Hi, roofers and duct makers keep asking us for a manual guillotine shear for sheet metal, floor-standing, and I'd like us to have our own. They cut steel sheet up to 0.8 mm thick (tensile strength up to 400 N/mm2) and 2 m wide, and want it cut right across in one stroke with a clean edge, without the sheet creeping. Many of them have no power or air where they work, so it runs on one person's muscle: no more than 350 N of effort in the thickest sheet. That person feeds and cuts alone, so the blade has to stay up by itself while the sheet goes in.

They cut a lot of repeat strips, 50 to 450 mm wide, and don't want to mark each one. Longer pieces must be able to pass right through. The sheet should lie 850 to 950 mm above the floor. The whole machine, with anything that sticks out or swings, gets a floor space of 2.6 m wide by 1.4 m deep. Customers bolt machines down with M12 floor anchors. Keep it under 300 kg, because it gets moved by pallet truck and van. Workshops are unheated and dusty, and customers should be able to put in a fresh cutting edge themselves with hand tools.

We'd make 300 a year. We have the usual machine builder's shop: machining centres, lathes, saws, a press brake, welding and painting. Around us are suppliers for castings, forgings, laser cutting, extrusions, mouldings, heat treatment, grinding and plating, plus the normal catalogue parts.

The designer's answer:

**What 0.8 mm steel asks of an arm**

Steel of 400 N/mm2 shears at about 320 N/mm2. Parallel blades would need 2,000 x 0.8 x 320 = 512 kN, so the upper blade must be raked. It then cuts only a short triangle at a time: 0.5 x 0.8² x 320 / tan 3° = 1,954 N.

The work per cut hardly depends on the rake, because a flatter blade needs more force over less travel. At 2° the blades, links and frame would carry 2,930 N. At 4° the blade would rise 142 mm and twist narrow strips more. I take 3°. The 2,030 mm blade rises 106 mm. With 2 mm of overlap and 5.9 mm of opening, the stroke is 114.3 mm.

A treadle with 300 mm of travel would need 1,954 x 114.3 / 300 = 745 N, twice the limit. A hand lever with its grip at 580 mm radius, swinging 110°, moves the hand 1,113 mm. That is 9.7:1 on average and 7.6:1 at worst. The gas springs described below add about 215 N there, so the peak is (1,954 + 215) / 7.6 = 285 N, or about 300 N with friction in the joints. A grip at 800 mm would be lighter to pull, but the machine would become about 1,470 mm deep, and 1,400 is allowed.

**Pulling both ends of the beam together**

The lever stands at the right end, where the operator works, but the cut starts at the left. Driven at one end only, the beam would cock in its guides. A cross shaft therefore joins two cranks of 72 mm throw, each with a 215 mm link outside its housing.

The shaft is solid 40 mm bar in S355. With the whole cutting force on the far crank it carries 1,954 x 0.076 = 148 N m and twists 0.9°. The left end then lags 1.2 mm, which is harmless because that end travels on far below the table. On the 25 mm core between the keyways the shear stress is 48 N/mm2. The shaft runs in bought spherical plain bearings, which tilt, so two separately welded housings need no line boring.

Left open, the crank and link at the far end could catch a hand that the operator doesn't see. A cover folded from 2 mm sheet encloses them. Two screws free it for oiling and for slinging the machine.

**Keeping 0.08 mm between two-metre blades**

The gap is a tenth of the thickest sheet. The cut also pushes the blades apart; I allow 20% of its force, 391 N at mid length. The beam is a 15 mm plate with a 200 x 50 x 2.5 tube welded behind it. With the tube lying flat, the beam bends back about 0.02 mm between its sliders (391 x 2,040³ / 48EI). With the tube on edge it would bend ten times as much. Seven braces under the tube keep the blade's seat upright.

A bare 145 x 15 apron as a bed would give way about 6 mm. The bed is therefore a closed box of apron, table plate, lower plate and square tube, which gives about 0.04 mm. A keel under its front balances the apron, so that the bed sags straight down and not sideways.

The gap is set by moving the bed on two milled shelves with push and pull screws. The middle is set by a truss on the beam with an M12 stud.

**Guides and the path of the force**

Each housing has a 20 mm upright with a slot. The beam's sliders run there between bronze gibs with 0.02 mm of play a side. At least 125 mm of guide is engaged everywhere in the stroke. The cutting force closes through links, shaft, uprights and bed. The splayed tube legs see only weight and hand force.

**A beam that stays up**

The beam, gauge and links weigh 860 N. A counterweight would add about 88 kg and break the mass limit. Two gas springs carry 905 N raised and 1,055 N down, and their built-in friction of 120 N, with the lever's weight, holds the lever where it is let go; near the bottom it settles on its stop.

Gas springs can go flat, so a hook drops under the right link's upper eye each time the beam reaches the top. Its tail is lifted to start a cut. If somebody hauls on the locked lever with 400 N and the springs are flat, the hook carries 400 x 580 / 60.5 + 860 = 4,700 N. That stresses its 42 x 8 mm back to about 92 N/mm2, against 355 for S355; its pivot screw and the lug's welds are still to be worked out.

**Holding, measuring and passing the sheet**

A tube with nine rubber feet rocks down on the sheet. A short handle with an eccentric of 7 mm throw presses it and stops past centre. Under the bare tube, fingers would find a gap of 41 mm to the blades. A 3 mm plate on its front therefore leaves only 8 mm over the table. It stands 74 mm before the cut, where ISO 13857 asks for 20 mm behind a slot of that height. Above 8 mm it asks for 80, so the plate must reach lower by as much as welding may bend it.

Someone working alone can't hold a sheet and clamp it too, so it must lie there unheld. Arms that end 310 mm in front of the cut would balance only about 600 mm of sheet. The table's eight arms end at 700 mm, which balances about 1,380 mm and leaves 60 mm of the permitted depth for a guard behind the swung fence. With 500 N on its tip, an arm is stressed to 81 N/mm2 at the table. For longer sheets, two bought roller stands of at most 7 kg each, set to 900 mm, are to go with every machine; the model doesn't show them yet. They stand in front of its floor space only while such a sheet is fed.

The back gauge rides on the beam on two rods that lie above the cutting edge. Its fence swings up and over, so a sheet of any length passes. The fence rests on one stop, on the right slider. The right rod therefore takes the moment and is 28 mm thick; the left only carries and is 16 mm.

**Making 300 a year**

Laser-cut S235 plate and sawn tube, welded in jigs, suit this volume without patterns or dies. Welding distorts, so everything that sets the blades is machined afterwards: blade seats, sliders, shelves and bearing seats. The plates carry stock there, and the seats have room for a 40 mm cutter to run out.

The blades are O1 tool steel, hardened through and ground. Both long edges cut, so a blunt blade is turned end for end. Link pins are hardened 42CrMo4 in bronze bushes. Weldments are painted, and the gauge rods are zinc-plated against damp.

Bought parts are the bearings, gas springs with their ball studs, keys, cam roller, rubber feet, grip, roller stands, shoulder screws and fasteners.

**Order of assembly**

The shaft and bed enter the left stand, the right stand slides on, and the bed is bolted to the shelves. Bearings go in from outside. The gibs are hung, the beam is lowered from above, and straps close the slots. The gas springs snap on fully open while the beam still hangs from the hoist. Stops, cranks, links, the left link's cover and the hook follow, then the hold-down, its handle and the gauge. Last, the gap is set.

**Check against the brief**

- **Width of cut:** met; 2,020 mm between the side guides.
- **Effort:** met by calculation, about 300 N against 350 with sharp blades. Dull blades are to be tested; they must be turned before they add 50 x 7.6 = 380 N to the cut.
- **Clean edge:** to be tested. At mid length the gap may open from 0.08 to about 0.16 mm under load, play in the gibs included.
- **No creeping:** to be tested.
- **Blade stays up:** met at the top, where the hook holds it. Part-way down only springs and friction do.
- **Strips of 50 to 450 mm:** met in 0.8 mm sheet; the gauge travels 40 to 500 mm. At 450 mm, 0.8 mm sheet droops about 35 mm and still meets the fence, which reaches 56 mm under the table, but the strip comes out about 1.5 mm too wide unless the setting allows for it. Missed for the widest strips in sheet of 0.6 mm and less: at 0.5 mm it droops past the fence beyond about 400 mm. Supports behind the lower blade must carry the strip to the fence, sink with the beam and let the cut strip drop before they rise; how they do that and clear the fence and the cross shaft has to be worked out.
- **Long sheets:** met; the raised blade leaves at least 5.9 mm, and with the fence swung over nothing behind it hangs lower.
- **Table height:** met, 900 mm.
- **Floor space:** met without the missing guards, about 2,320 x 1,340 mm over the grip, the arms and the swung fence; to be checked again with them. The roller stands need room in front of it; the buyer must be asked whether they may have it.
- **Anchors:** met, 14 mm holes.
- **Mass:** 273 kg of 300, but not shown with the missing guards, strip supports and carrying frame. I budgeted 215 kg; the pieces as dimensioned add up to about 259 kg, and the two loose stands add at most 14 kg.
- **Fresh edge by the customer:** met with hex keys and a spanner, ten M10 screws a blade, but the hold-down must come off to change the upper blade.
- **300 a year:** suited to the processes; not costed.
- **Pallet truck and van:** open. Forks find nothing to lift between the rungs, 2,120 mm apart; a carrying frame has to be designed.
- **Cold and dust:** open. The shaft's bearings are sealed, but gibs and link bushes need wipers or seals, and the gas springs a trial in frost.

The main weakness is guarding. Fingers can still reach the blades from behind, and from above between the hold-down and the beam. They can also reach the right link and crank, which run open because the lever turns close outside them. Markets such as Europe will need added guards. Every machine must have them, above and behind the blades and over the right link and crank; their openings have to be worked out so that sheet, fence, lever and hook can move but fingers don't reach the edges or the link.

The model that follows has neither these guards nor the strip supports yet. The guards hold up its release for safety, the supports because the brief asks for what they do. Together with the carrying frame they must add less than 27 kg.

design.py (build123d, millimetres) builds the pieces and their assembly, and ends with product, the parts list, where each made piece names the folder of its shop programs. Its other words: bodies: what moves as one, the first standing still; joins: how the copies of a body hold; joints: a tree, each at 0 in the pose drawn; after: joints that move first; holds_by: the pair that keeps a setting, or hand, or load; stops: copies that meet at the end of a range; loops: pins that close a linkage; followers: pushed along until they touch; springs: their two ends; order: each copy with the way it comes from, and how far; show: about six seconds of the product at work; stands: false if it is held, hung or bolted down; mounted: what a wall, door or bench holds; comes_out: pulls right out; carries: the load of its use; yearly: how many are made in a year; spec: the ratings, loads, sizes and flows of such a product; tools: tool points with their payload. Part 1 of 3:

FILE: design.py
"""It has no guards above and behind the blades or over the right link and crank: fingers can reach them."""
from math import asin, atan2, cos, degrees, radians, sin, sqrt, tan

from build123d import *


# ---- Main sizes. Places along x are those of the right side; the left mirrors them.
SIDES = (-1, 1)
TABLE_Z = 900
STAND_X = 1060
CUT_Y = -15
RAKE = 3
SHAFT_Z = 690
EDGE, CORNER_R = 1, 4  # the usual chamfer, and the usual corner of a cut plate
LAND = 5  # left beside a joint for its fillet weld
VENT_D, RUNG_VENT_D = 12, 3  # in tubes that are welded shut
CUTTER_R = 20  # the face mill for which the seats of the welded bed and beam leave room

# ---- Leg frames
LEG_W, LEG_D, LEG_WALL, LEG_SPLAY, LEG_Y = 40, 20, 2, 11, 280
RUNG, RUNG_Z = 20, 145
FOOT_W, FOOT_T, FOOT_R, FOOT_IN, FOOT_OUT = 45, 6, 12, 265, 330
ANCHOR_Y, ANCHOR_D = 310, 14  # for M12 floor anchors
PAD_T, PAD_IN = 12, 160
FRAME_BOLT = 10  # joins legs, housings and bed

# ---- Housings
SOLE_Z, SOLE_W, SOLE_T, SOLE_Y, SOLE_R, SOLE_BOLT_Y = 550, 45, 6, 225, 20, 205
SOLE_RELIEF_L = 80  # the right crank's tip dips past the sole's edge here
POST_IN, POST_T, POST_Y = 1060, 20, 80
POST_OUT, POST_X = POST_IN + POST_T, POST_IN + POST_T / 2
POST_TOP = {-1: 1040, 1: 1140}
TONGUE_R = 52
SLOT_Y, SLOT_FLOOR = 30, 765
SLING_D, SLING_Y, SLING_DROP = 14, -50, 145
STRAP_H, STRAP_T, STRAP_DROP, STRAP_SCREW_Y = 20, 8, 8, 60
STRAP_GAP, STRAP_TAP = 2, 12  # spacers hold each strap clear of the rising slider
WEB_T, WEB_Y, WEB_Z = 8, 180, SOLE_Z + SOLE_T
NOSE = 3  # the blunt tip of a web or gusset
RIM_W, RIM_T, RIM_LEAN = 35, 6, 24
KNEE_Z, KNEE_LEAN, KNEE_R = 725, 45, 8  # the left rims turn in to meet the lower upright
KNEE_Y = WEB_Y - (KNEE_Z - WEB_Z) * tan(radians(RIM_LEAN))
BOSS_D, BOSS_L = 70, 50
BOSS_IN = POST_OUT - BOSS_L
BOSS_RIB_T, BOSS_RIB_H, BOSS_RIB_TOP = 8, 35, 20
END_FLOAT = 0.5  # of shaft, beam and links, each way
BEARING_D, BEARING_W, BEARING_RING_W, BEARING_BALL_D, BEARING_PLAY = 55, 25, 20, 47, 0.05  # GE 35 to ISO 12240-1, which tilts 6 degrees
BOSS_BORE, BEARING_SEAT = 48, BEARING_RING_W + END_FLOAT
OIL_D, CUP_D = 4, 10
OIL_GROOVE, OIL_GROOVE_W, BUSH_EDGE = 0.5, 5, 0.5
EYE_PRESS, DOWEL_PRESS = 0.04, 0.03
EYE_BUSH_BORE = 20.03  # pressing closes it by 0.03

# ---- Blades
BLADE_L, BLADE_H, BLADE_T = 2030, 60, 10
BLADE_BEVEL, BLADE_GAP, OVERLAP, REBATE = 5, 0.08, 2, 3
BLADE_HOLE, BLADE_RECESS_D, BLADE_RECESS = 13, 22, 6  # the screws float 1.5 each way; hardening moves the end holes by up to 1
BLADE_PITCH, BLADE_ROW, BLADE_END_SCREW = 245, 8, 985
BLADE_SCREWS = [-BLADE_END_SCREW, *[(k - (BLADE_ROW - 1) / 2) * BLADE_PITCH for k in range(BLADE_ROW)], BLADE_END_SCREW]
BLADE_SEAT = BLADE_H - (BLADE_T - REBATE) * tan(radians(BLADE_BEVEL))  # from the edge to the shoulder

# ---- Bed
APRON_X, APRON_H, APRON_T = 1055, 145, 15
ARCH_X, ARCH_H, ARCH_TAPER = 810, 35, 60  # the apron is shallower behind the keel
APRON_BACK = CUT_Y - BLADE_T + REBATE
APRON_FRONT = APRON_BACK - APRON_T
TABLE_X, TABLE_T, TABLE_FRONT = 1010, 6, -145
BED_END, LOWER_T = 1035, 10
LOWER_SEAT_T = 7  # left where its ends are milled to seats for the shelves
RELIEF_X, RELIEF_W, RELIEF_R = 910, CUTTER_R + 8, 8  # notches along the apron, in which the seats' cutter runs out
KEEL_X, KEEL_Y, KEEL_H, KEEL_T, KEEL_TIP, KEEL_TAPER = 915, -130, 63, 6, 15, 60  # it balances the apron, so that the bed sags straight down
BED_TUBE, BED_TUBE_WALL, BED_TUBE_L, BED_TUBE_Y = 40, 2, 1940, -75
LOWER_TOP = TABLE_Z - TABLE_T - BED_TUBE
ARM_T, ARM_H, ARM_TIP, ARM_PITCH, ARM_COUNT = 10, 30, -715, 255, 8  # long enough for a sheet to lie unheld until it is clamped
ARM_LOW_R, ARM_TOP_R = 12, 8
ARMS = [(k - (ARM_COUNT - 1) / 2) * ARM_PITCH for k in range(ARM_COUNT)]
BLOCK_Y, BLOCK_W, BLOCK_L, BLOCK_TAP = -45, 30, 85, 20
BLOCK_X = TABLE_X - BLOCK_W / 2
GUIDE_T, GUIDE_RISE, GUIDE_R = 10, 4, 7  # the side guides stand above the table and square the sheet
GUIDE_DEPTHS = ((BLOCK_Y, 40), (-190, 20), (-350, 16))  # y and depth at the root, the knee and the tip
GUIDE_SCREW_Y = -60

# ---- Shelves, on which the bed is moved to set the blade gap. Their milled tops and ends square and space the housings.
SHELF_T, SHELF_IN, SHELF_BACK = 10, 925, -40
SHELF_PLATE_T, SHELF_SEAT_END = 12, BED_END + LAND
SHELF_TOP = LOWER_TOP - LOWER_SEAT_T
SHELF_Z = SHELF_TOP - SHELF_T
GUSSET_X, GUSSET_T, GUSSET_H = 1030, 8, 55
BED_BOLTS = ((945, -125), (BLOCK_X, -85))  # the first goes down into the shelf, the second up into the block
BED_SHIFT = 3  # length of their slots
GAP_LUG_W, GAP_LUG_T, GAP_X, PULL_Z, PUSH_Z, PUSH_L = 40, 12, 1045, 825, 800, 20

# ---- Blade beam and its guides
EDGE_Z = TABLE_Z - OVERLAP - BLADE_L / 2 * tan(radians(RAKE))  # the upper edge at mid length
BEAM_T, BEAM_LOW, BEAM_HIGH = 15, 10, 140
BEAM_FRONT = CUT_Y + BLADE_GAP + BLADE_T - REBATE
BEAM_BACK = BEAM_FRONT + BEAM_T
BEAM_TUBE_H, BEAM_TUBE_D, BEAM_TUBE_WALL, BEAM_TUBE_Z, CAP_T = 50, 200, 2.5, 80, 6  # it lies flat, against the thrust that parts the blades
BRACE_L, BRACE_T, BRACE_SNIPE = 190, 4, 8  # ribs under the tube hold the blade's seat upright
BRACES = [(k - (BLADE_ROW - 2) / 2) * BLADE_PITCH for k in range(BLADE_ROW - 1)]  # between the blade's screws
SEAT_RUN = BLADE_L / 2 + 2  # how far the centre of the seat's cutter goes each way
FILLER_X, FILLER_KNEE, FILLER_TOP, FILLER_LEFT_TOP = 1005, -240, 75, 115  # its top never sinks to the table
FILLER_SEAM, FILLER_SET = 0.2, 0.03  # over the blade's spare edge, and behind its face
FILLER_Z, FILLER_T = BLADE_H + FILLER_SEAM, BLADE_T - REBATE - FILLER_SET
LIFT_X, LIFT_TAP = 500, 16  # M8 for eye bolts
SLIDER_IN, SLIDER_W, SLIDER_HEEL, SLIDER_Z = 1020, 40, 8, 795
SLIDER_TOP = {-1: 950, 1: 1050}
SLIDER_LEAD = 3  # chamfers that lead into the gibs and past the strap
BEAM_TUBE_L = 2 * (SLIDER_IN - CAP_T) / cos(radians(RAKE))
GIB_L, GIB_W, GIB_T, GIB_PLAY, GIB_POCKET = 265, POST_T, 9, 0.02, 4
GIB_SCREW_L, GIB_PLAIN, GIB_SEAT_D, GIB_GROOVE_W, GIB_GROOVE_L = 70, 25, 10.2, 3, 250
GIB_FIRST, GIB_PITCH, GIB_ROW = 20, 75, 4
GIB_SCREWS = [GIB_FIRST + GIB_PITCH * k for k in range(GIB_ROW)]  # down from the top of the post
GIB_Y = SLIDER_W / 2 + GIB_PLAY
KEEPERS, KEEPER_L, KEEPER_RECESS_D, KEEPER_RECESS = (40, 225), 50, 11, 8.5  # two M6, at 0.5 N m, draw each gib back against its four screws
LABEL_W, LABEL_H, LABEL_T, LABEL_X, LABEL_Z = 60, 45, 0.5, 970, 110

# ---- Truss, which bows the beam's middle toward the lower blade
TRUSS_X, TRUSS_FOOT, TRUSS_FLAT, TRUSS_RISE = 970, 60, 30, 60
TRUSS_W, TRUSS_T, TRUSS_R, TRUSS_STUD_L = 30, 6, 8, 80
TRUSS_PAD_W, TRUSS_PAD_H, TRUSS_PAD_T = 40, 46, 15

# ---- Counterbalance. Two gas springs carry the beam's 860 N with 905 N raised and 1,055 N down. With the lever's weight, the rest
# lies within their friction, so the lever stays where it is let go and settles on its lower stop
SPRING_FORCE, SPRING_FRICTION, SPRING_STROKE, SPRING_OPEN_L = 450, 60, 140, 365  # N and mm
SPRING_ROD_D, SPRING_ROD_L, SPRING_TUBE_D, SPRING_TUBE_L = 8, 165, 22, 185
BALL_D, BALL_RISE, BALL_TAIL, BALL_CUP_D, BALL_CUP_L = 10, 14, 10, 16, 18
SPRING_X, SPRING_FOOT, SPRING_LIFT = 1040, 735, 120  # they are snapped on fully open, with the beam hoisted by 120
SPRING_LUG_W, SPRING_LUG_T, SPRING_LUG_L = 26, 12, 60
SPRING_LUG_Y = SLIDER_W / 2 + SLIDER_HEEL + SPRING_LUG_T
SPRING_Y, SPRING_TOP = SPRING_LUG_Y + BALL_RISE, SPRING_FOOT + SPRING_OPEN_L - SPRING_LIFT

# ---- Beam lock. A hook outside the right post falls in under the wrist eye whenever the beam is raised. It can't be parked:
# its tail is lifted by hand to begin each cut
LOCK_Z, LOCK_LUG_W, LOCK_LUG_T, LOCK_GAP = 1020, 36, 20, 3
LOCK_PIVOT_D, LOCK_PIVOT_L = 16, 10  # ISO 7379
LOCK_PIN_Y, LOCK_PIN_D, LOCK_PIN_L, LOCK_PIN_IN = 40, 8, 24, 14  # it stands in the hook's window and ends its swing
HOOK_T, HOOK_BACK, HOOK_WINDOW, HOOK_R = 8, 60, 22, 10
HOOK_PLAY, HOOK_DROP = 1, 2  # beside the eye, and under it with the lever on its upper stop
HOOK_NOSE, HOOK_RAMP, HOOK_RAMP_H = 5, 30, 42  # the nose reaches past the eye's centre, so that the load holds it in
HOOK_TAIL_L, HOOK_TAIL_W, HOOK_TAIL_DROP = 200, 22, 95  # it ends behind the lever's sweep
HOOK_SWING = 4 * degrees(asin((HOOK_WINDOW - LOCK_PIN_D) / 4 / LOCK_PIN_Y))
LOCK_X = POST_OUT + LOCK_LUG_T

# ---- Drive. Each end screw, at 20 N m, clamps its crank and the bearing's inner ring against the shaft's shoulder.
SHAFT_D, SHAFT_X, SHAFT_ROOT_R = 40, POST_X - BEARING_W / 2, 0.6
JOURNAL_D, JOURNAL_PRESS, SPIGOT_PLAY = 35, 0.015, 0.4  # 35 k6
KEY_W, KEY_H, KEY_IN_SHAFT, KEY_IN_HUB = 10, 8, 5, 3.3  # DIN 6885 for a shaft of 35, two to a crank
CRANK_T, CRANK_W, THROW = 25, 54, 72
CRANK_TIP = {-1: 18, 1: CRANK_W / 2}  # radius of the free end
CRANK_IN = SHAFT_X + BEARING_W
CRANK_OUT, CRANK_X = CRANK_IN + CRANK_T, CRANK_IN + CRANK_T / 2
CRANK_ANGLE, SWING = 28, 110  # ahead of bottom dead centre, and the lever's travel from there
END_WASHER_D, END_WASHER_T, END_TAP, END_MOUTH, END_DRAW = 44, 6, 18, 10, 0.5
SHAFT_END = CRANK_OUT - END_DRAW
PIN_D, PIN_COLLAR_D, PIN_COLLAR_T, PIN_FLATS = 20, 30, 5, 27
PIN_PLAY, PIN_THREAD, PIN_TAIL = 0.08, 16, 20
PIN_RELIEF, PIN_RELIEF_D, PIN_LEAD, PIN_END, PIN_TAP = 4, 13, 1.5, 3, 24
UNDERCUT_R, UNDERCUT_DEPTH, UNDERCUT_W, UNDERCUT_RAMP = 0.6, 0.3, 2.5, 1.1  # DIN 509 E
CLIP_GROOVE_D, CLIP_GROOVE_W, CLIP_T, SHIM_T = 19, 1.3, 1.2, 1  # DIN 471 and DIN 988 for a shaft of 20
LINK_L, LINK_W, LINK_T, LINK_X = 215, 25, 10, 1121
EYE_D, EYE_BORE, CRANK_EYE_L, WRIST_EYE_L, EYE_OIL, CUP_TURN = 34, 24, 30, 45, 10, 65
CRANK_EYE_IN, WRIST_EYE_IN = CRANK_OUT + PIN_COLLAR_T + END_FLOAT, POST_OUT + PIN_COLLAR_T + END_FLOAT
CRANK_PIN_Y, CRANK_PIN_Z = -THROW * sin(radians(CRANK_ANGLE)), SHAFT_Z - THROW * cos(radians(CRANK_ANGLE))
LEVER_W, LEVER_T, LEVER_L, LEVER_TILT, LEVER_TAPER, LEVER_TAPER_R, TANG_W = 35, 15, 590, 18, 60, 300, 16
LEVER_R, LEVER_EYE_D, LEVER_EYE_R, LEVER_BOSS_D, LEVER_BOSS_L, LEVER_SPIGOT_D = 125, 54, 30, 40, 35, 24
LEVER_X = CRANK_OUT + LEVER_BOSS_L + LEVER_T / 2
GRIP_D, GRIP_NECK_D, GRIP_L, GRIP_END = 30, 24, 125, 5
TANG_L = GRIP_L - GRIP_END
LOW_STOP_R, HIGH_STOP_R, STOP_GAP, STOP_W, STOP_T, STOP_SCREW_L = 95, 124, 13, 24, 20, 45

# ---- Cover over the left crank and link. Its inner outline is measured from the shaft; it comes off for oiling and slinging
COVER_T, COVER_DEPTH, COVER_FLANGE = 2, 73, 26
COVER_FRONT, COVER_NECK, COVER_BACK = -95, -78, 34
COVER_LOW, COVER_STEP, COVER_HIGH = -88, 54, 286
COVER_SCREWS, COVER_SCREW_Y, COVER_SCREW_L, COVER_TAP = (30, 217), 50, 12, 12


def wrist_height(angle):
    """Height of the wrist pins with the cranks so many degrees ahead of bottom dead centre."""
    return SHAFT_Z - THROW * cos(radians(angle)) + sqrt(LINK_L**2 - (THROW * sin(radians(angle))) ** 2)


WRIST_Z = wrist_height(CRANK_ANGLE)
STROKE = wrist_height(CRANK_ANGLE + SWING) - WRIST_Z
LINK_LEAN = degrees(atan2(CRANK_PIN_Y, WRIST_Z - CRANK_PIN_Z))

# ---- Hold-down. It rocks about two pivots just under the table, so that its feet land nearly square. It comes off for a change of the upper blade.
BAR_D, BAR_WALL, BAR_Y, BAR_Z = 38, 4, -70, 960
GUARD_X, GUARD_H, GUARD_T, GUARD_GAP = 1040, 58, 3, 8  # it keeps fingers from passing under the tube; the gap is over the table
RIB_X, RIB_H, RIB_T, RIB_END_H, RIB_END_R, RIB_TAPER = 910, 35, 8, 15, 15, 90
PIVOT_Y, PIVOT_DROP, PIVOT_D, PIVOT_L = -115, 16, 10, 12  # ISO 7379
STUD_D, STUD_L, STUD_FLATS, STUD_FLAT_L, STUD_TAP = 20, 28, 17, 10, 16
STUD_THREAD, STUD_TAIL, STUD_THREAD_L = 10, 25, 20
PIVOT_X, PIVOT_Z = TABLE_X + GUIDE_T + STUD_L, TABLE_Z - PIVOT_DROP
CHEEK_T, CHEEK_W, CHEEK_D, CHEEK_R = 10, 30, 40, 12
CHEEK_FLOAT, ROCK = 0.5, 4.4
CHEEK_IN = PIVOT_X + CHEEK_FLOAT
TAB_W, TAB_T, TAB_FRONT, TAB_REACH, TAB_TILT = 20, 8, 10, 30, 4
PRESSER_D, PRESSER_H, PRESSER_STUD, FIRST_PRESSER = 20, 30, 18, -975
PRESSER_OUT = 1  # each foot is screwed out until it stands 4 over the table, and locked by its nut
PRESSERS = [FIRST_PRESSER, *ARMS]  # one more where the cut begins
SPRING_ARM_X, SPRING_ARM_Y, SPRING_ARM_W, SPRING_ARM_T, SPRING_BOLT_Z = -1030, -75, 18, 6, 1005
SPRING_ARM_SLOT, SPRING_BOLT_PLAY = 4, 1
SPRING_ARM_Z = BAR_Z + sqrt((BAR_D / 2) ** 2 - (SPRING_ARM_Y - BAR_Y) ** 2)
BOLT_LUG_Y, BOLT_LUG_T, BOLT_LUG_H = -40, 8, 18
BAR_SPRING = {"wire": 1.8, "outer": 16, "active_coils": 8, "free_length": 50, "fitted_length": BOLT_LUG_Y - SPRING_ARM_Y}
HORN_X, HORN_Y, HORN_Z, HORN_TOP, HORN_T, LONG_SCREW_L = 1040, -70, 1010, 1015, 10, 90
STOP_LUG_W, STOP_LUG_T, STOP_LUG_Z, STOP_LUG_TAP = 15, 8, 995, 11

# ---- Clamp handle
CAM_Y, CAM_Z, CAM_PIVOT_D, CAM_PIVOT_L = -60, 1030, 13, 40  # ISO 7379
CAM_R, CAM_T, CAM_THROW, CAM_PHASE, CAM_SWING, CAM_HUB_D, CAM_FLOAT = 22, 11, 7, 77, 110, 26, 0.2
CAM_SLOT_R, CAM_PIN_D, CAM_PIN_L, CAM_ROOT_R = 17.5, 6, 30, 0.5
ROLLER_Y, ROLLER_Z = -50, 1000
ROLLER_D, ROLLER_W, ROLLER_STUD, ROLLER_STUD_L, ROLLER_PLAIN = 22, 12, 10, 23, 10  # stud-type follower KR22
CAM_SLOT_W, CAM_L = CAM_PIN_D + CAM_FLOAT, CAM_PIVOT_L - 2 * CAM_FLOAT
HANDLE_D, HANDLE_X, HANDLE_OFFSET, HANDLE_BEND_R = 14, 1034, 19, 21
CAM_LOBE, CAM_RUN_OUT, HANDLE_PIN_D, HANDLE_PIN_L = 31, 1, 5, 26
HANDLE_PATH = ((0, -CAM_HUB_D / 2), (0, 35), (-65, 50), (-140, 220))  # x and z from the hub

# ---- Back gauge. It rides on the beam, with rods and sliders above the upper edge; their places are measured along and up from that edge.
# The fence hangs between the sliders, and swings forward and over to let a long sheet through. Its weight holds it on one stop,
# on the right slider, so the stout right rod takes the whole moment of the sheet's push and the thin left one only carries.
ROD_X, ROD_RISE = 915, 24
ROD_D, ROD_L = {-1: 16, 1: 28}, {-1: 575, 1: 605}
ROD_PLAY = 0.08  # in brackets and sliders; the bars are h9, and their zinc takes up 0.016
BRACKET_W, BRACKET_H, BRACKET_T, BRACKET_BORE_L, BRACKET_STOCK = {-1: 35, 1: 45}, {-1: 30, 1: 40}, 55, 53, 0.5
ROD_SCREWS, ROD_SCREW_L = (18, 44), 12
ROD_Y = BEAM_BACK + 5  # each rod slides 3 either way to zero its scale
REACH_MIN, REACH, REACH_MAX = 40, 300, 500
TICKS = {5: 0.3, 50: 0.7}  # pitch: depth
THUMB_L, THUMB_TURNS, DOG_D, DOG_L = 25, 15, 5.5, 4.3
ROD_GROOVE_W, ROD_GROOVE = 5.6, 3  # the thumb screw's dog runs in it: it keeps the slider upright and ends its travel
SADDLE_W, SADDLE_L, SADDLE_IN, SADDLE_FRONT = {-1: 50, 1: 60}, {-1: 40, 1: 70}, 30, 15
THUMB_BACK = {side: SADDLE_L[side] / 2 - SADDLE_FRONT for side in SIDES}  # behind the fence's pivot
FENCE_H, FENCE_WALL = 70, 1.5  # square tube
FENCE_TOP = 800  # raised, its face spans from 14 over the table to 56 under it; down, it stays 28 from the cross shaft
FENCE_STOP, FENCE_SWING = 45, 180
FENCE_HOLE, FENCE_SCREW_L = 10.2, 10  # washers locate the left hanger; the right one floats, so one slider may lead the other by 60
HANGER_T, HANGER_R, HANGER_INSET, HANGER_TAIL = 4, 12, 1, 20
HANGER_X = ROD_X - SADDLE_IN - FENCE_SCREW_L / 2
FENCE_L = (2 * HANGER_X - HANGER_T) / cos(radians(RAKE))
FENCE_RISE = (FENCE_TOP - FENCE_H / 2 - EDGE_Z) / cos(radians(RAKE))  # of its middle
FENCE_PIVOT_Y = CUT_Y + REACH + FENCE_H
GAUGE_RANGE = [REACH_MIN - REACH, REACH_MAX - REACH]

# ---- Standard parts: pitch, tap drill, across flats, head height, nut height, clearance hole
PITCH = {6: 1, 8: 1.25, 10: 1.5, 12: 1.75, 16: 2}
TAP_DRILL = {6: 5, 8: 6.8, 10: 8.5, 12: 10.2, 16: 14}
FLATS = {6: 10, 8: 13, 10: 16, 12: 18}
HEAD_H = {8: 5.3, 10: 6.4}
NUT_H = {6: 5.2, 8: 6.8, 10: 8.4, 12: 10.8}
CLEAR = {6: 6.6, 8: 9, 10: 11, 12: 13.5}
SHOULDER = {10: (8, 13, 16, 7), 13: (10, 16, 18, 9), 16: (12, 18, 24, 11)}  # ISO 7379: thread, its length, head, its height
WASHER_T = 2
SUNK_HEAD = {8: 17.92}  # ISO 10642

ON = (Align.CENTER, Align.CENTER, Align.MIN)
UNDER = (Align.CENTER, Align.CENTER, Align.MAX)


def hanging(radius, angle):
    """y and z of a point that hangs under an axis, swung so many degrees to the front."""
    return -radius * sin(radians(angle)), -radius * cos(radians(angle))


CAM_PIN = hanging(CAM_SLOT_R, CAM_PHASE - CAM_SWING / 2)
GUIDE_FIXINGS = ((GUIDE_SCREW_Y, 8), (PIVOT_Y, STUD_THREAD))  # y and thread of the screw and the stud that hold a side guide


def span(u0, u1, v0, v1):
    """The corners of a rectangle, anticlockwise."""
    (u0, u1), (v0, v1) = sorted((u0, u1)), sorted((v0, v1))
    return [(u0, v0), (u1, v0), (u1, v1), (u0, v1)]


def both_halves(half):
    """A symmetric outline from its right half, given from the bottom up."""
    return [*half, *[(-u, v) for u, v in reversed(half)]]


def facing(at, way):
    """A place whose z axis points that way."""
    return Plane(origin=at, x_dir=(0, 1, 0) if way[0] else (1, 0, 0), z_dir=way).location


def box_tube(plane, w, h, wall, length):
    with BuildPart() as tube:
        with BuildSketch(plane):
            RectangleRounded(w, h, 2 * wall)
            RectangleRounded(w - 2 * wall, h - 2 * wall, wall, mode=Mode.SUBTRACT)
        extrude(amount=length / 2, both=True)
    return tube.part


def round_tube(d, bore, length):
    with BuildPart() as tube:
        with BuildSketch():
            Circle(d / 2)
            Circle(bore / 2, mode=Mode.SUBTRACT)
        extrude(amount=length)
    return tube.part


def drill_point(d):
    return d / 2 / tan(radians(59))


def core_depth(d, depth):
    """To the tip of the tap drill, which runs three pitches past a blind thread."""
    return depth + 3 * PITCH[d] + drill_point(TAP_DRILL[d])


def blind_thread(d, depth):
    """The room of a tapped hole, down from z = 0."""
    core, tip = TAP_DRILL[d] / 2, core_depth(d, depth)
    with BuildPart() as hole:
        with BuildSketch(Plane.XZ):
            Polygon((0, 0), (0, -tip), (core, drill_point(2 * core) - tip), (core, -depth), (d / 2, -depth), (d / 2, 0), align=None)
        revolve(axis=Axis.Z)
    return hole.part


# ======== Leg frames
LEG_RISE = SOLE_Z - PAD_T - FOOT_T
LEG_L = LEG_RISE / cos(radians(LEG_SPLAY))
RUNG_Y = LEG_Y - (RUNG_Z - FOOT_T) * tan(radians(LEG_SPLAY)) - LEG_D / 2 / cos(radians(LEG_SPLAY))


def make_leg():
    mitre = (0, -sin(radians(LEG_SPLAY)), cos(radians(LEG_SPLAY)))
    with BuildPart() as leg:
        add(box_tube(Plane.XY.offset(LEG_L / 2), LEG_W, LEG_D, LEG_WALL, LEG_L + LEG_D))
        split(bisect_by=Plane((0, 0, 0), z_dir=mitre), keep=Keep.TOP)
        split(bisect_by=Plane((0, 0, LEG_L), z_dir=mitre), keep=Keep.BOTTOM)
    return leg.part


def make_rung():
    with BuildPart() as rung:
        add(box_tube(Plane.XZ, RUNG, RUNG, LEG_WALL, 2 * RUNG_Y + RUNG))
        for end in SIDES:
            mitre = (0, end * cos(radians(LEG_SPLAY)), sin(radians(LEG_SPLAY)))
            split(bisect_by=Plane((0, end * RUNG_Y, 0), z_dir=mitre), keep=Keep.BOTTOM)
        Cylinder(RUNG_VENT_D / 2, RUNG, align=UNDER, mode=Mode.SUBTRACT)
    return rung.part


def make_foot():
    with BuildPart() as foot:
        with BuildSketch() as outline:
            Polygon(*span(-FOOT_W / 2, FOOT_W / 2, ANCHOR_Y - FOOT_OUT, ANCHOR_Y - FOOT_IN), align=None)
            fillet(outline.vertices().group_by(Axis.Y)[0], FOOT_R)
            fillet(outline.vertices().group_by(Axis.Y)[-1], CORNER_R)
            Circle(ANCHOR_D / 2, mode=Mode.SUBTRACT)
        extrude(amount=FOOT_T)
    return foot.part


def make_leg_pad():
    with BuildPart() as pad:
        with BuildSketch() as outline:
            Polygon(*span(-SOLE_W / 2, SOLE_W / 2, SOLE_BOLT_Y - SOLE_Y, SOLE_BOLT_Y - PAD_IN), align=None)
            fillet(outline.vertices().group_by(Axis.Y)[0], SOLE_R)
            fillet(outline.vertices().group_by(Axis.Y)[-1], CORNER_R)
            with Locations((0, SOLE_BOLT_Y - LEG_Y + LEG_RISE * tan(radians(LEG_SPLAY)))):
                Circle(VENT_D / 2, mode=Mode.SUBTRACT)
        extrude(amount=-PAD_T)
        Hole(FRAME_BOLT / 2)
    return pad.part


# ======== Housings
def make_sole():
    """Its right edge is cut back flush with the right web, clear of the crank. The left housing takes the same blank."""
    with BuildPart() as sole:
        with BuildSketch():
            RectangleRounded(SOLE_W, 2 * SOLE_Y, SOLE_R)
            with Locations((POST_OUT - STAND_X, hanging(LEVER_R, CRANK_ANGLE)[0])):
                RectangleRounded(SOLE_W, SOLE_RELIEF_L, CORNER_R, align=(Align.MIN, Align.CENTER), mode=Mode.SUBTRACT)
            with GridLocations(0, 2 * SOLE_BOLT_Y, 1, 2):
                Circle(CLEAR[FRAME_BOLT] / 2, mode=Mode.SUBTRACT)
        extrude(amount=SOLE_T)
    return sole.part


def rim_line(side, to_y=POST_Y):
    """The inner face of a rear rim, from the sole up to the post; heights from the shaft."""
    lean = KNEE_LEAN if side < 0 else RIM_LEAN
    knee = [(KNEE_Y, KNEE_Z - SHAFT_Z)] if side < 0 else []
    return [(WEB_Y, WEB_Z - SHAFT_Z), *knee, (to_y, KNEE_Z - SHAFT_Z + (KNEE_Y - to_y) / tan(radians(lean)))]


def web(side):
    edge = rim_line(side, POST_Y + NOSE)
    with BuildPart() as plate:
        with BuildSketch(Plane.YZ):
            Polygon(*both_halves([*edge, (POST_Y, edge[-1][1]), (POST_Y, 0)]), align=None)
            Circle(TONGUE_R, mode=Mode.SUBTRACT)
        extrude(amount=WEB_T / 2, both=True)
    return plate.part


def make_left_web():
    return web(-1)


def make_right_web():
    return web(1)


def left_rim_line():
    """The middle layer of a left rim."""
    foot, knee, top = (Vector(*p) for p in rim_line(-1))
    low, high = (Vector(RIM_T / 2, 0).rotate(Axis.Z, lean) for lean in (RIM_LEAN, KNEE_LEAN))
    return foot + low, knee + (low + high).normalized() * RIM_T / 2 / cos(radians(KNEE_LEAN - RIM_LEAN) / 2), top + high


def make_left_rim():
    with BuildPart() as rim:
        with BuildSketch(Plane.YZ):
            with BuildLine():
                FilletPolyline(*left_rim_line(), radius=KNEE_R + RIM_T / 2)
            trace(line_width=RIM_T)
        extrude(amount=RIM_W / 2, both=True)
    return rim.part


def make_right_rim():
    with BuildPart() as rim:
        Box(RIM_W, RIM_T, (WEB_Y - POST_Y) / sin(radians(RIM_LEAN)), align=(Align.CENTER, Align.MIN, Align.MIN))
    return rim.part


def upright(side):
    """Two posts round the beam's slot, on a tongue that carries the shaft; the origin is on the shaft."""
    top = POST_TOP[side] - SHAFT_Z
    with BuildPart() as plate:
        with BuildSketch(Plane.YZ) as outline:
            Polygon(*both_halves([(POST_Y, 0), (POST_Y, top), (SLOT_Y, top), (SLOT_Y, SLOT_FLOOR - SHAFT_Z)]), align=None)
            fillet(outline.vertices().group_by(Axis.Y)[1], CORNER_R)
            Circle(TONGUE_R)
            Circle((BOSS_D + SPIGOT_PLAY) / 2, mode=Mode.SUBTRACT)
            with Locations((SLING_Y, top - SLING_DROP)):
                Circle(SLING_D / 2, mode=Mode.SUBTRACT)
        extrude(amount=POST_T / 2, both=True)
        with Locations(*[facing((0, end * POST_Y, top - drop), (0, end, 0)) for end in SIDES for drop in GIB_SCREWS]):
            CounterBoreHole(5, CLEAR[10] / 2, GIB_PLAIN, POST_Y - GIB_Y)  # M10 in the half next to the gib
        with Locations(*[facing((0, end * POST_Y, top - drop), (0, end, 0)) for end in SIDES for drop in KEEPERS]):
            CounterBoreHole(CLEAR[6] / 2, KEEPER_RECESS_D / 2, KEEPER_RECESS, POST_Y - GIB_Y)
        with Locations(*[facing((side * POST_T / 2, end * STRAP_SCREW_Y, top - STRAP_DROP), (side, 0, 0)) for end in SIDES]):
            add(blind_thread(8, STRAP_TAP), mode=Mode.SUBTRACT)
        if side > 0:
            with Locations(facing((-POST_T / 2, CAM_Y, CAM_Z - SHAFT_Z), (-1, 0, 0))):
                Hole(5)  # M10 for the cam's shoulder screw
            with Locations(facing((-POST_T / 2, CAM_Y + CAM_PIN[0], CAM_Z + CAM_PIN[1] - SHAFT_Z), (-1, 0, 0))):
                Hole((CAM_PIN_D - DOWEL_PRESS) / 2)
            with Locations(facing((0, -POST_Y, STOP_LUG_Z - SHAFT_Z), (0, -1, 0))):
                add(blind_thread(8, STOP_LUG_TAP), mode=Mode.SUBTRACT)
        else:
            with Locations(*[facing((-POST_T / 2, COVER_SCREW_Y, z), (-1, 0, 0)) for z in COVER_SCREWS]):
                add(blind_thread(6, COVER_TAP), mode=Mode.SUBTRACT)
    return plate.part


def make_left_upright():
    return upright(-1)


def make_right_upright():
    return upright(1)


def make_strap():
    with BuildPart() as strap:
        with BuildSketch(Plane.YZ):
            RectangleRounded(2 * (POST_Y - LAND), STRAP_H, CORNER_R)
            with GridLocations(2 * STRAP_SCREW_Y, 0, 2, 1):
                Circle(CLEAR[8] / 2, mode=Mode.SUBTRACT)
        extrude(amount=STRAP_T / 2, both=True)
    return strap.part


def oiled_sleeve(d, bore, length, oil_at, edge):
    """A turned sleeve along z with an oil hole toward +y."""
    with BuildPart() as sleeve:
        add(round_tube(d, bore, length))
        chamfer(sleeve.edges().filter_by(GeomType.CIRCLE), edge)
        with Locations(facing((0, 0, oil_at), (0, 1, 0))):
            Cylinder(OIL_D / 2, d, align=ON, mode=Mode.SUBTRACT)
    return sleeve.part


def cupped_sleeve(d, bore, length, oil_at):
    """Takes a bush; its oil hole is countersunk to a cup."""
    with BuildPart() as sleeve:
        add(oiled_sleeve(d, bore, length, oil_at, EDGE))
        with Locations(facing((0, d / 2, oil_at), (0, 1, 0))):
            CounterSinkHole(OIL_D / 2, CUP_D / 2, d / 2, counter_sink_angle=90)
    return sleeve.part


def make_bearing_boss():
    """z runs outward. The bearing's outer ring slides in its seat; the shoulders of the two bosses locate the shaft between them."""
    with BuildPart() as boss:
        Cylinder(BOSS_D / 2, BOSS_L, align=ON)
        with Locations((0, 0, BOSS_L)):
            CounterBoreHole(BOSS_BORE / 2, BEARING_D / 2, BEARING_SEAT)  # 55 H7
        rings = boss.edges().filter_by(GeomType.CIRCLE).group_by(Axis.Z)
        chamfer(rings[0] + rings[-1], EDGE)
    return boss.part


def make_boss_rib():
    """Stands on the bearing boss and braces it to the upright, x = 0."""
    with BuildPart() as rib:
        with BuildSketch(Plane.XZ):
            Polygon((0, 0), (0, BOSS_RIB_H), (-BOSS_RIB_TOP, BOSS_RIB_H), (BOSS_IN - POST_IN, 0), align=None)
        extrude(amount=BOSS_RIB_T / 2, both=True)
    return rib.part


def shelf(side, stock=0):
    """The origin is the rear corner of its underside, on the post. stock: left on the inner end for milling."""
    def local(x, y):
        return side * (x - POST_IN), y - SHELF_BACK

    inner = SHELF_IN - stock
    corners = [(POST_IN, SHELF_BACK), (inner, SHELF_BACK), (inner, TABLE_FRONT), (BED_END, TABLE_FRONT), (BED_END, -POST_Y - LAND), (POST_IN, -POST_Y)]
    with BuildPart() as plate:
        with BuildSketch() as outline:
            Polygon(*[local(*corner) for corner in corners[::side]], align=None)
            fillet(outline.vertices().sort_by_distance((*local(BED_END, TABLE_FRONT), 0))[0], CORNER_R)
            with Locations(local(*BED_BOLTS[0])):
                Circle(FRAME_BOLT / 2, mode=Mode.SUBTRACT)
            with Locations(local(*BED_BOLTS[1])):
                SlotCenterToCenter(BED_SHIFT, CLEAR[FRAME_BOLT], rotation=90, mode=Mode.SUBTRACT)
        extrude(amount=SHELF_PLATE_T)
        with Locations((*local(0, SHELF_BACK), SHELF_T)):
            Box(2 * SHELF_SEAT_END, -2 * TABLE_FRONT, SHELF_PLATE_T, align=ON, mode=Mode.SUBTRACT)
    return plate.part


def make_left_shelf():
    return shelf(-1)


def make_right_shelf():
    return shelf(1)


def make_gusset():
    reach = SHELF_BACK - GAP_LUG_T - TABLE_FRONT - LAND
    with BuildPart() as gusset:
        with BuildSketch(Plane.YZ):
            Polygon((0, 0), (-reach, 0), (-reach, -NOSE), (-NOSE, -GUSSET_H), (0, -GUSSET_H), align=None)
        extrude(amount=GUSSET_T / 2, both=True)
    return gusset.part


def make_gap_lug():
    with BuildPart() as lug:
        Box(GAP_LUG_W, GAP_LUG_T, GUSSET_H, align=(Align.MAX, Align.CENTER, Align.MAX))
        for z, d in ((PULL_Z, CLEAR[8]), (PUSH_Z, 8)):  # the pull screw passes, the push screw is M8
            with Locations(facing((GAP_X - POST_IN, 0, z - SHELF_Z), (0, -1, 0))):
                Hole(d / 2)
    return lug.part


def stud_lug(length):
    """Takes a gas spring's ball stud on its face y = 0, and reaches down from it."""
    with BuildPart() as lug:
        with BuildSketch(Plane.XZ):
            Circle(SPRING_LUG_W / 2)
            Rectangle(SPRING_LUG_W, length, align=(Align.CENTER, Align.MAX))
            Circle(4, mode=Mode.SUBTRACT)  # M8
        extrude(amount=SPRING_LUG_T)
    return lug.part


def make_spring_seat():
    return stud_lug(POST_IN - SPRING_X)


def make_lock_lug():
    """Lies on the rear post, x = 0, and reaches over the slot, clear of the slider. The origin is on the hook's pivot."""
    with BuildPart() as lug:
        with BuildSketch(Plane.YZ):
            Circle(LOCK_LUG_W / 2)
            Rectangle(POST_Y - 2 * LAND, LOCK_LUG_W, align=(Align.MIN, Align.CENTER))
            Circle(SHOULDER[LOCK_PIVOT_D][0] / 2, mode=Mode.SUBTRACT)  # M12
        extrude(amount=LOCK_LUG_T)
        Box(2 * LOCK_GAP, 2 * SLOT_Y, 2 * LOCK_LUG_W, mode=Mode.SUBTRACT)
        with Locations(facing((LOCK_LUG_T, LOCK_PIN_Y, 0), (1, 0, 0))):
            Hole(LOCK_PIN_D / 2, LOCK_PIN_IN)
            with Locations((0, 0, -LOCK_PIN_IN)):
                Cone(0, LOCK_PIN_D / 2, drill_point(LOCK_PIN_D), align=UNDER, mode=Mode.SUBTRACT)
    return lug.part


def make_lock_hook():
    """Hangs from the origin. The rising wrist eye pushes its ramp aside, and the weight of its tail swings the nose back under the eye."""
    hub, throat = LOCK_LUG_W / 2, EYE_D / 2 + HOOK_PLAY
    seat = WRIST_Z + STROKE - LOCK_Z - EYE_D / 2 - HOOK_DROP
    toe_y, toe_z = HOOK_RAMP_H * tan(radians(HOOK_RAMP)) - HOOK_NOSE, seat - NOSE - HOOK_RAMP_H
    low, high = -HOOK_TAIL_DROP, HOOK_TAIL_W - HOOK_TAIL_DROP
    with BuildPart() as hook:
        with BuildSketch(Plane.YZ) as outline:
            Polygon((0, hub), (0, seat + throat), (-HOOK_NOSE, seat + throat), (-HOOK_NOSE, seat - NOSE), (toe_y, toe_z), (toe_y + HOOK_R, toe_z),
                    (HOOK_BACK, low), (HOOK_TAIL_L, low), (HOOK_TAIL_L, high), (HOOK_BACK, high), (HOOK_BACK, hub), align=None)
            fillet([v for v in outline.vertices() if v.X > toe_y + EDGE], HOOK_R)
            Circle(hub)
            with Locations((0, (seat - hub) / 2)):
                SlotOverall(-hub - seat, 2 * throat, rotation=90, mode=Mode.SUBTRACT)
            Circle(LOCK_PIVOT_D / 2, mode=Mode.SUBTRACT)
            with PolarLocations(LOCK_PIN_Y, 1, -HOOK_SWING / 2):
                Circle(HOOK_WINDOW / 2, mode=Mode.SUBTRACT)
        extrude(amount=HOOK_T / 2, both=True)
    return hook.part


def make_stop_block():
    with BuildPart() as block:
        with BuildSketch():
            Polygon(*span(POST_OUT - CRANK_X, CRANK_T / 2, -STOP_W / 2, STOP_W / 2), align=None)
        extrude(amount=STOP_T)
        Hole(5)  # M10
    return block.part


def make_spring_bolt_lug():
    with BuildPart() as lug:
        with BuildSketch(Plane.XZ):
            Circle(BOLT_LUG_H / 2)
            Rectangle(POST_IN + SPRING_ARM_X, BOLT_LUG_H, align=(Align.MAX, Align.CENTER))
            Circle(4, mode=Mode.SUBTRACT)  # M8
        extrude(amount=-BOLT_LUG_T)
    return lug.part


def make_stop_lug():
    """Screwed to the front of the right post; it reaches round under the cam."""
    low, reach, half = STOP_LUG_Z - HORN_Z, POST_X - HORN_X, STOP_LUG_W / 2
    with BuildPart() as lug:
        with BuildSketch(Plane.XZ) as outline:
            Polygon((-half, low - half), (reach + half, low - half), (reach + half, low + half), (half, low + half), (half, half), (-half, half), align=None)
            fillet(outline.vertices(), CORNER_R)
            Circle(4, mode=Mode.SUBTRACT)  # M8
            with Locations((reach, low)):
                Circle(CLEAR[8] / 2, mode=Mode.SUBTRACT)
        extrude(amount=STOP_LUG_T)
    return lug.part


# ======== Bed
def make_apron():
    """The origin is the middle of the top rear edge."""
    with BuildPart() as apron:
        with BuildSketch(Plane.YZ):
            Polygon((-APRON_T, -APRON_H), (0, -APRON_H), (0, -BLADE_SEAT), (-REBATE, -BLADE_SEAT), (-REBATE, 0), (-APRON_T, 0), align=None)
        extrude(amount=APRON_X, both=True)
        with BuildSketch(Plane.XZ) as arch:
            Polygon(*both_halves([(ARCH_X, -APRON_H), (ARCH_X - ARCH_TAPER, ARCH_H - APRON_H)]), align=None)
            fillet(arch.vertices().group_by(Axis.Y)[-1], ARCH_H)
        extrude(amount=APRON_T, mode=Mode.SUBTRACT)
        with Locations(*[facing((x, 0, -BLADE_H / 2), (0, 1, 0)) for x in BLADE_SCREWS]):
            Hole(5)  # M10
        with Locations(*[facing((side * GAP_X, 0, PULL_Z - TABLE_Z), (0, 1, 0)) for side in SIDES]):
            Hole(4)  # M8
    return apron.part


def make_table_plate():
    with BuildPart() as plate:
        Box(2 * TABLE_X, APRON_FRONT - TABLE_FRONT, TABLE_T, align=(Align.CENTER, Align.MAX, Align.MAX))
    return plate.part


def make_lower_plate():
    """The shoulders of its two seats bear on the shelves' ends, and guide the bed while the gap is set."""
    with BuildPart() as plate:
        with BuildSketch() as outline:
            Polygon(*both_halves([(BED_END, TABLE_FRONT - APRON_FRONT), (BED_END, -RELIEF_W), (RELIEF_X, -RELIEF_W), (RELIEF_X, 0)]), align=None)
            fillet(outline.vertices().group_by(Axis.Y)[1].sort_by(Axis.X)[1:3], RELIEF_R)
            with Locations(*[(side * BED_BOLTS[0][0], BED_BOLTS[0][1] - APRON_FRONT) for side in SIDES]):
                SlotCenterToCenter(BED_SHIFT, CLEAR[FRAME_BOLT], rotation=90, mode=Mode.SUBTRACT)
            with Locations(*[(side * BED_BOLTS[1][0], BED_BOLTS[1][1] - APRON_FRONT) for side in SIDES]):
                Circle(CLEAR[FRAME_BOLT] / 2, mode=Mode.SUBTRACT)
        extrude(amount=-LOWER_T)
        with Locations(*[(side * BED_END, 0, -LOWER_SEAT_T) for side in SIDES]):
            Box(2 * (BED_END - SHELF_IN), -2 * TABLE_FRONT, LOWER_T, align=UNDER, mode=Mode.SUBTRACT)
    return plate.part


def make_keel():
    """Hangs under the lower plate, between the shelves. The origin is the middle of its top front edge."""
    with BuildPart() as keel:
        with BuildSketch(Plane.XZ) as outline:
            Polygon(*both_halves([(KEEL_X - KEEL_TAPER, -KEEL_H), (KEEL_X, -KEEL_TIP), (KEEL_X, 0)]), align=None)
            fillet(outline.vertices().sort_by(Axis.Y)[:4], KEEL_TIP)
        extrude(amount=-KEEL_T)
    return keel.part


def make_bed_tube():
    return box_tube(Plane.YZ, BED_TUBE, BED_TUBE, BED_TUBE_WALL, BED_TUBE_L)


def make_bed_block():
    """Spaces the bed's plates at each end, and carries the side guide. The origin is the foot of its rear face."""
    with BuildPart() as block:
        Box(BLOCK_W, BLOCK_L, BED_TUBE, align=(Align.CENTER, Align.MAX, Align.MIN))
        with Locations(facing((0, BED_BOLTS[1][1] - BLOCK_Y, 0), (0, 0, -1))):
            add(blind_thread(FRAME_BOLT, BLOCK_TAP), mode=Mode.SUBTRACT)
        for y, d in GUIDE_FIXINGS:
            with Locations(facing((0, y - BLOCK_Y, PIVOT_Z - LOWER_TOP), (1, 0, 0))):
                Hole(d / 2)
    return block.part


def make_arm():
    """The origin is the table's front edge; the tail goes in between the bed's plates."""
    tail, tip, low = BED_TUBE_Y - BED_TUBE / 2 - TABLE_FRONT, ARM_TIP - TABLE_FRONT, LOWER_TOP - TABLE_Z
    with BuildPart() as arm:
        with BuildSketch(Plane.YZ) as outline:
            Polygon((tip, -ARM_H), (0, low), (tail, low), (tail, -TABLE_T), (0, -TABLE_T), (0, 0), (tip, 0), align=None)
            fillet(outline.vertices().group_by(Axis.X)[0].sort_by(Axis.Y)[0], ARM_LOW_R)
            fillet(outline.vertices().group_by(Axis.X)[0].sort_by(Axis.Y)[-1], ARM_TOP_R)
        extrude(amount=ARM_T / 2, both=True)
    return arm.part


def make_side_guide():
    """A tapered plate on the bed's end, shimmed square to the cut; the origin is on the hold-down's pivot."""
    top = PIVOT_DROP + GUIDE_RISE
    root, knee, tip = [(y - PIVOT_Y, top - depth) for y, depth in GUIDE_DEPTHS]
    with BuildPart() as guide:
        with BuildSketch(Plane.YZ) as outline:
            Polygon(tip, knee, root, (root[0], top), (tip[0], top), align=None)
            fillet(outline.vertices().group_by(Axis.X)[0], GUIDE_R)
            fillet(outline.vertices().group_by(Axis.X)[-1], CORNER_R)
            for y, d in GUIDE_FIXINGS:
                with Locations((y - PIVOT_Y, 0)):
                    Circle(CLEAR[d] / 2, mode=Mode.SUBTRACT)
        extrude(amount=GUIDE_T / 2, both=True)
    return guide.part


def make_pivot_stud():
    """Its shoulder, z = 0, clamps the side guide to the bed; its head takes the hold-down's shoulder screw."""
    with BuildPart() as stud:
        Cylinder(STUD_THREAD / 2, STUD_TAIL, align=UNDER)
        Cylinder(STUD_D / 2, STUD_L, align=ON)
        rings = stud.edges().filter_by(GeomType.CIRCLE).sort_by(Axis.Z)
        chamfer([rings[0], rings[-1]], EDGE)
        with BuildSketch(Plane.XY.offset(STUD_L)):
            with GridLocations(STUD_FLATS + STUD_D, 0, 2, 1):
                Rectangle(STUD_D, STUD_D)
        extrude(amount=-STUD_FLAT_L, mode=Mode.SUBTRACT)
        with Locations((0, 0, STUD_L)):
            add(blind_thread(SHOULDER[PIVOT_D][0], STUD_TAP), mode=Mode.SUBTRACT)
    return stud.part


def make_blade():
    """Both long edges of the face y = 0 cut: it is turned end for end when one is blunt."""
    edge, land = BLADE_H / 2, BLADE_SEAT - BLADE_H / 2
    with BuildPart() as blade:
        with BuildSketch(Plane.YZ):
            Polygon((0, -edge), (BLADE_T - REBATE, -land), (BLADE_T, -land), (BLADE_T, land), (BLADE_T - REBATE, land), (0, edge), align=None)
        extrude(amount=BLADE_L / 2, both=True)
        with Locations(*[facing((x, 0, 0), (0, -1, 0)) for x in BLADE_SCREWS]):
            CounterBoreHole(BLADE_HOLE / 2, BLADE_RECESS_D / 2, BLADE_RECESS)  # ISO 7380 M10
    return blade.part


# ======== Blade beam
SEAT_SWEEP = span(-SEAT_RUN - CUTTER_R, SEAT_RUN + CUTTER_R, -CUTTER_R, BLADE_SEAT)


def seat_sweep():
    """What the cutter clears for the upper blade, along the edge and up from it. It runs out in both sliders."""
    with BuildSketch() as outline:
        Polygon(*SEAT_SWEEP, align=None)
        fillet(outline.vertices(), CUTTER_R)
    return outline.sketch

def make_beam_plate():
    """x runs along the cutting edge and z up from it; the ends stand upright in the machine."""
    def end(side, z):
        return side * SLIDER_IN / cos(radians(RAKE)) + z * tan(radians(RAKE)), z

    with BuildPart() as plate:
        with BuildSketch(Plane.XZ):
            Polygon(end(-1, BEAM_LOW), end(1, BEAM_LOW), end(1, BEAM_HIGH), end(-1, BEAM_HIGH), align=None)
        extrude(amount=-BEAM_T)
        extrude(Plane.XZ * seat_sweep(), amount=-REBATE, mode=Mode.SUBTRACT)
        with Locations(*[facing((x, 0, BLADE_H / 2), (0, -1, 0)) for x in BLADE_SCREWS]):
            Hole(5)  # M10
        with Locations(*[(side * LIFT_X, BEAM_T / 2, BEAM_HIGH) for side in SIDES]):
            add(blind_thread(8, LIFT_TAP), mode=Mode.SUBTRACT)
    return plate.part


def filler(thickness=FILLER_T, foot=FILLER_Z):
    """Lies on the beam plate, y = 0, and carries the blade's face on upward, so that no sheet gets over the spare edge."""
    with BuildPart() as strip:
        with BuildSketch(Plane.XZ) as outline:
            Polygon((-FILLER_X, foot), (FILLER_X, foot), (FILLER_X, FILLER_TOP), (FILLER_KNEE, FILLER_TOP), (-FILLER_X, FILLER_LEFT_TOP), align=None)
            fillet(outline.vertices().sort_by(Axis.Y)[2:].sort_by(Axis.X)[::2], CORNER_R)
        extrude(amount=thickness)
    return strip.part


def make_blade_filler():
    return filler()


def make_beam_brace():
    """Stands in the corner under the beam tube, the origin, and clears the tube's weld."""
    low = BEAM_LOW + LAND + BEAM_TUBE_H / 2 - BEAM_TUBE_Z
    with BuildPart() as brace:
        with BuildSketch(Plane.YZ):
            Polygon((0, low), (BRACE_SNIPE, low), (BRACE_L, -LAND), (BRACE_L, 0), (BRACE_SNIPE, 0), (0, -BRACE_SNIPE), align=None)
        extrude(amount=BRACE_T / 2, both=True)
    return brace.part


def make_beam_tube():
    """Both ends are mitred by the rake, so that they stand upright in the machine."""
    with BuildPart() as tube:
        add(box_tube(Plane.YZ, BEAM_TUBE_D, BEAM_TUBE_H, BEAM_TUBE_WALL, BEAM_TUBE_L + BEAM_TUBE_H))
        for end in SIDES:
            mitre = (end * cos(radians(RAKE)), 0, -end * sin(radians(RAKE)))
            split(bisect_by=Plane((end * BEAM_TUBE_L / 2, 0, 0), z_dir=mitre), keep=Keep.BOTTOM)
    return tube.part


def make_tube_cap():
    """Closes the beam tube and ties it to the slider; its edge y = 0 stands on the beam plate."""
    with BuildPart() as cap:
        with BuildSketch(Plane.YZ) as outline:
            Rectangle(BEAM_TUBE_D + LAND, BEAM_TUBE_H + 2 * LAND, align=(Align.MIN, Align.CENTER))
            fillet(outline.vertices().group_by(Axis.X)[-1], 2 * BEAM_TUBE_WALL + LAND)
            with Locations((BEAM_TUBE_D / 2, 0)):
                Circle(VENT_D / 2, mode=Mode.SUBTRACT)
        extrude(amount=CAP_T / 2, both=True)
    return cap.part


TRUSS_LINE = [(side * x, y + TRUSS_T / 2) for side in SIDES for x, y in ((TRUSS_FLAT, TRUSS_RISE), (TRUSS_X - TRUSS_FOOT, 0), (TRUSS_X, 0))[::side]]


def make_truss_bar():
    """Its feet are welded to the back of the beam tube, y = 0; a nut on the stud jacks its middle out."""
    with BuildPart() as bar:
        with BuildSketch():
            with BuildLine():
                FilletPolyline(*TRUSS_LINE, radius=TRUSS_R + TRUSS_T / 2)
            trace(line_width=TRUSS_T)
        extrude(amount=TRUSS_W / 2, both=True)
        with Locations(facing((0, TRUSS_RISE, 0), (0, 1, 0))):
            Hole(CLEAR[12] / 2)
    return bar.part


def make_truss_pad():
    with BuildPart() as pad:
        with BuildSketch(Plane.XZ):
            RectangleRounded(TRUSS_PAD_W, TRUSS_PAD_H, CORNER_R)
            Circle(6, mode=Mode.SUBTRACT)  # M12
        extrude(amount=-TRUSS_PAD_T)
    return pad.part


def seat_floor(side):
    """The floor of the upper blade's seat, in a slider's coordinates."""
    origin = (-side * POST_OUT, BEAM_FRONT + REBATE, EDGE_Z - SLIDER_Z)
    return Plane(origin, x_dir=(cos(radians(RAKE)), 0, sin(radians(RAKE))), z_dir=(0, -1, 0))


def slider(side):
    """Runs between the gibs; its heel meets the rear gib's edge. The origin is the foot of the outer face.
    It is welded to the beam plate behind and, in front, above the run-out of the blade's seat."""
    half, inner, heel = SLIDER_W / 2, SLIDER_IN - POST_OUT, -GIB_W - END_FLOAT
    section = [(inner, -half), (0, -half), (0, half), (heel, half), (heel, half + SLIDER_HEEL), (inner, half + SLIDER_HEEL)]
    with BuildPart() as block:
        with BuildSketch():
            Polygon(*[(side * x, y) for x, y in section[::side]], align=None)
        extrude(amount=SLIDER_TOP[side] - SLIDER_Z)
        foot, *_, top = block.edges().group_by(Axis.Z)
        chamfer([*foot.filter_by(Axis.X).sort_by(Axis.Y)[:2], top.sort_by(Axis.X)[::side][-1]], SLIDER_LEAD)
        extrude(seat_floor(side) * seat_sweep(), amount=SLIDER_W, mode=Mode.SUBTRACT)
        with Locations(facing((0, 0, WRIST_Z - SLIDER_Z), (side, 0, 0))):
            add(blind_thread(PIN_THREAD, PIN_TAP), mode=Mode.SUBTRACT)
    return block.part


def make_left_slider():
    return slider(-1)


def make_right_slider():
    return slider(1)


def make_spring_lug():
    return stud_lug(SPRING_LUG_L)


def make_gib():
    """The running face is y = 0 and the top z = 0, where its groove takes oil. Two keepers hold it fast on the tips of its four screws."""
    with BuildPart() as gib:
        Box(GIB_W, GIB_T, GIB_L, align=(Align.CENTER, Align.MIN, Align.MAX))
        chamfer(gib.faces().sort_by(Axis.Y)[0].edges().filter_by(Axis.X), EDGE)
        with BuildSketch(Plane.XZ):
            SlotCenterToCenter(2 * GIB_GROOVE_L, GIB_GROOVE_W, rotation=90)
        extrude(amount=-OIL_GROOVE, mode=Mode.SUBTRACT)
        with Locations(*[facing((0, GIB_T, -drop), (0, 1, 0)) for drop in GIB_SCREWS]):
            Hole(GIB_SEAT_D / 2, GIB_POCKET)
        with Locations(*[facing((0, GIB_T, -drop), (0, 1, 0)) for drop in KEEPERS]):
            Hole(3)  # M6
    return gib.part


def make_rating_plate():
    with BuildPart() as plate:
        with BuildSketch(Plane.XZ):
            RectangleRounded(LABEL_W, LABEL_H, 2)
        extrude(amount=LABEL_T)
    return plate.part
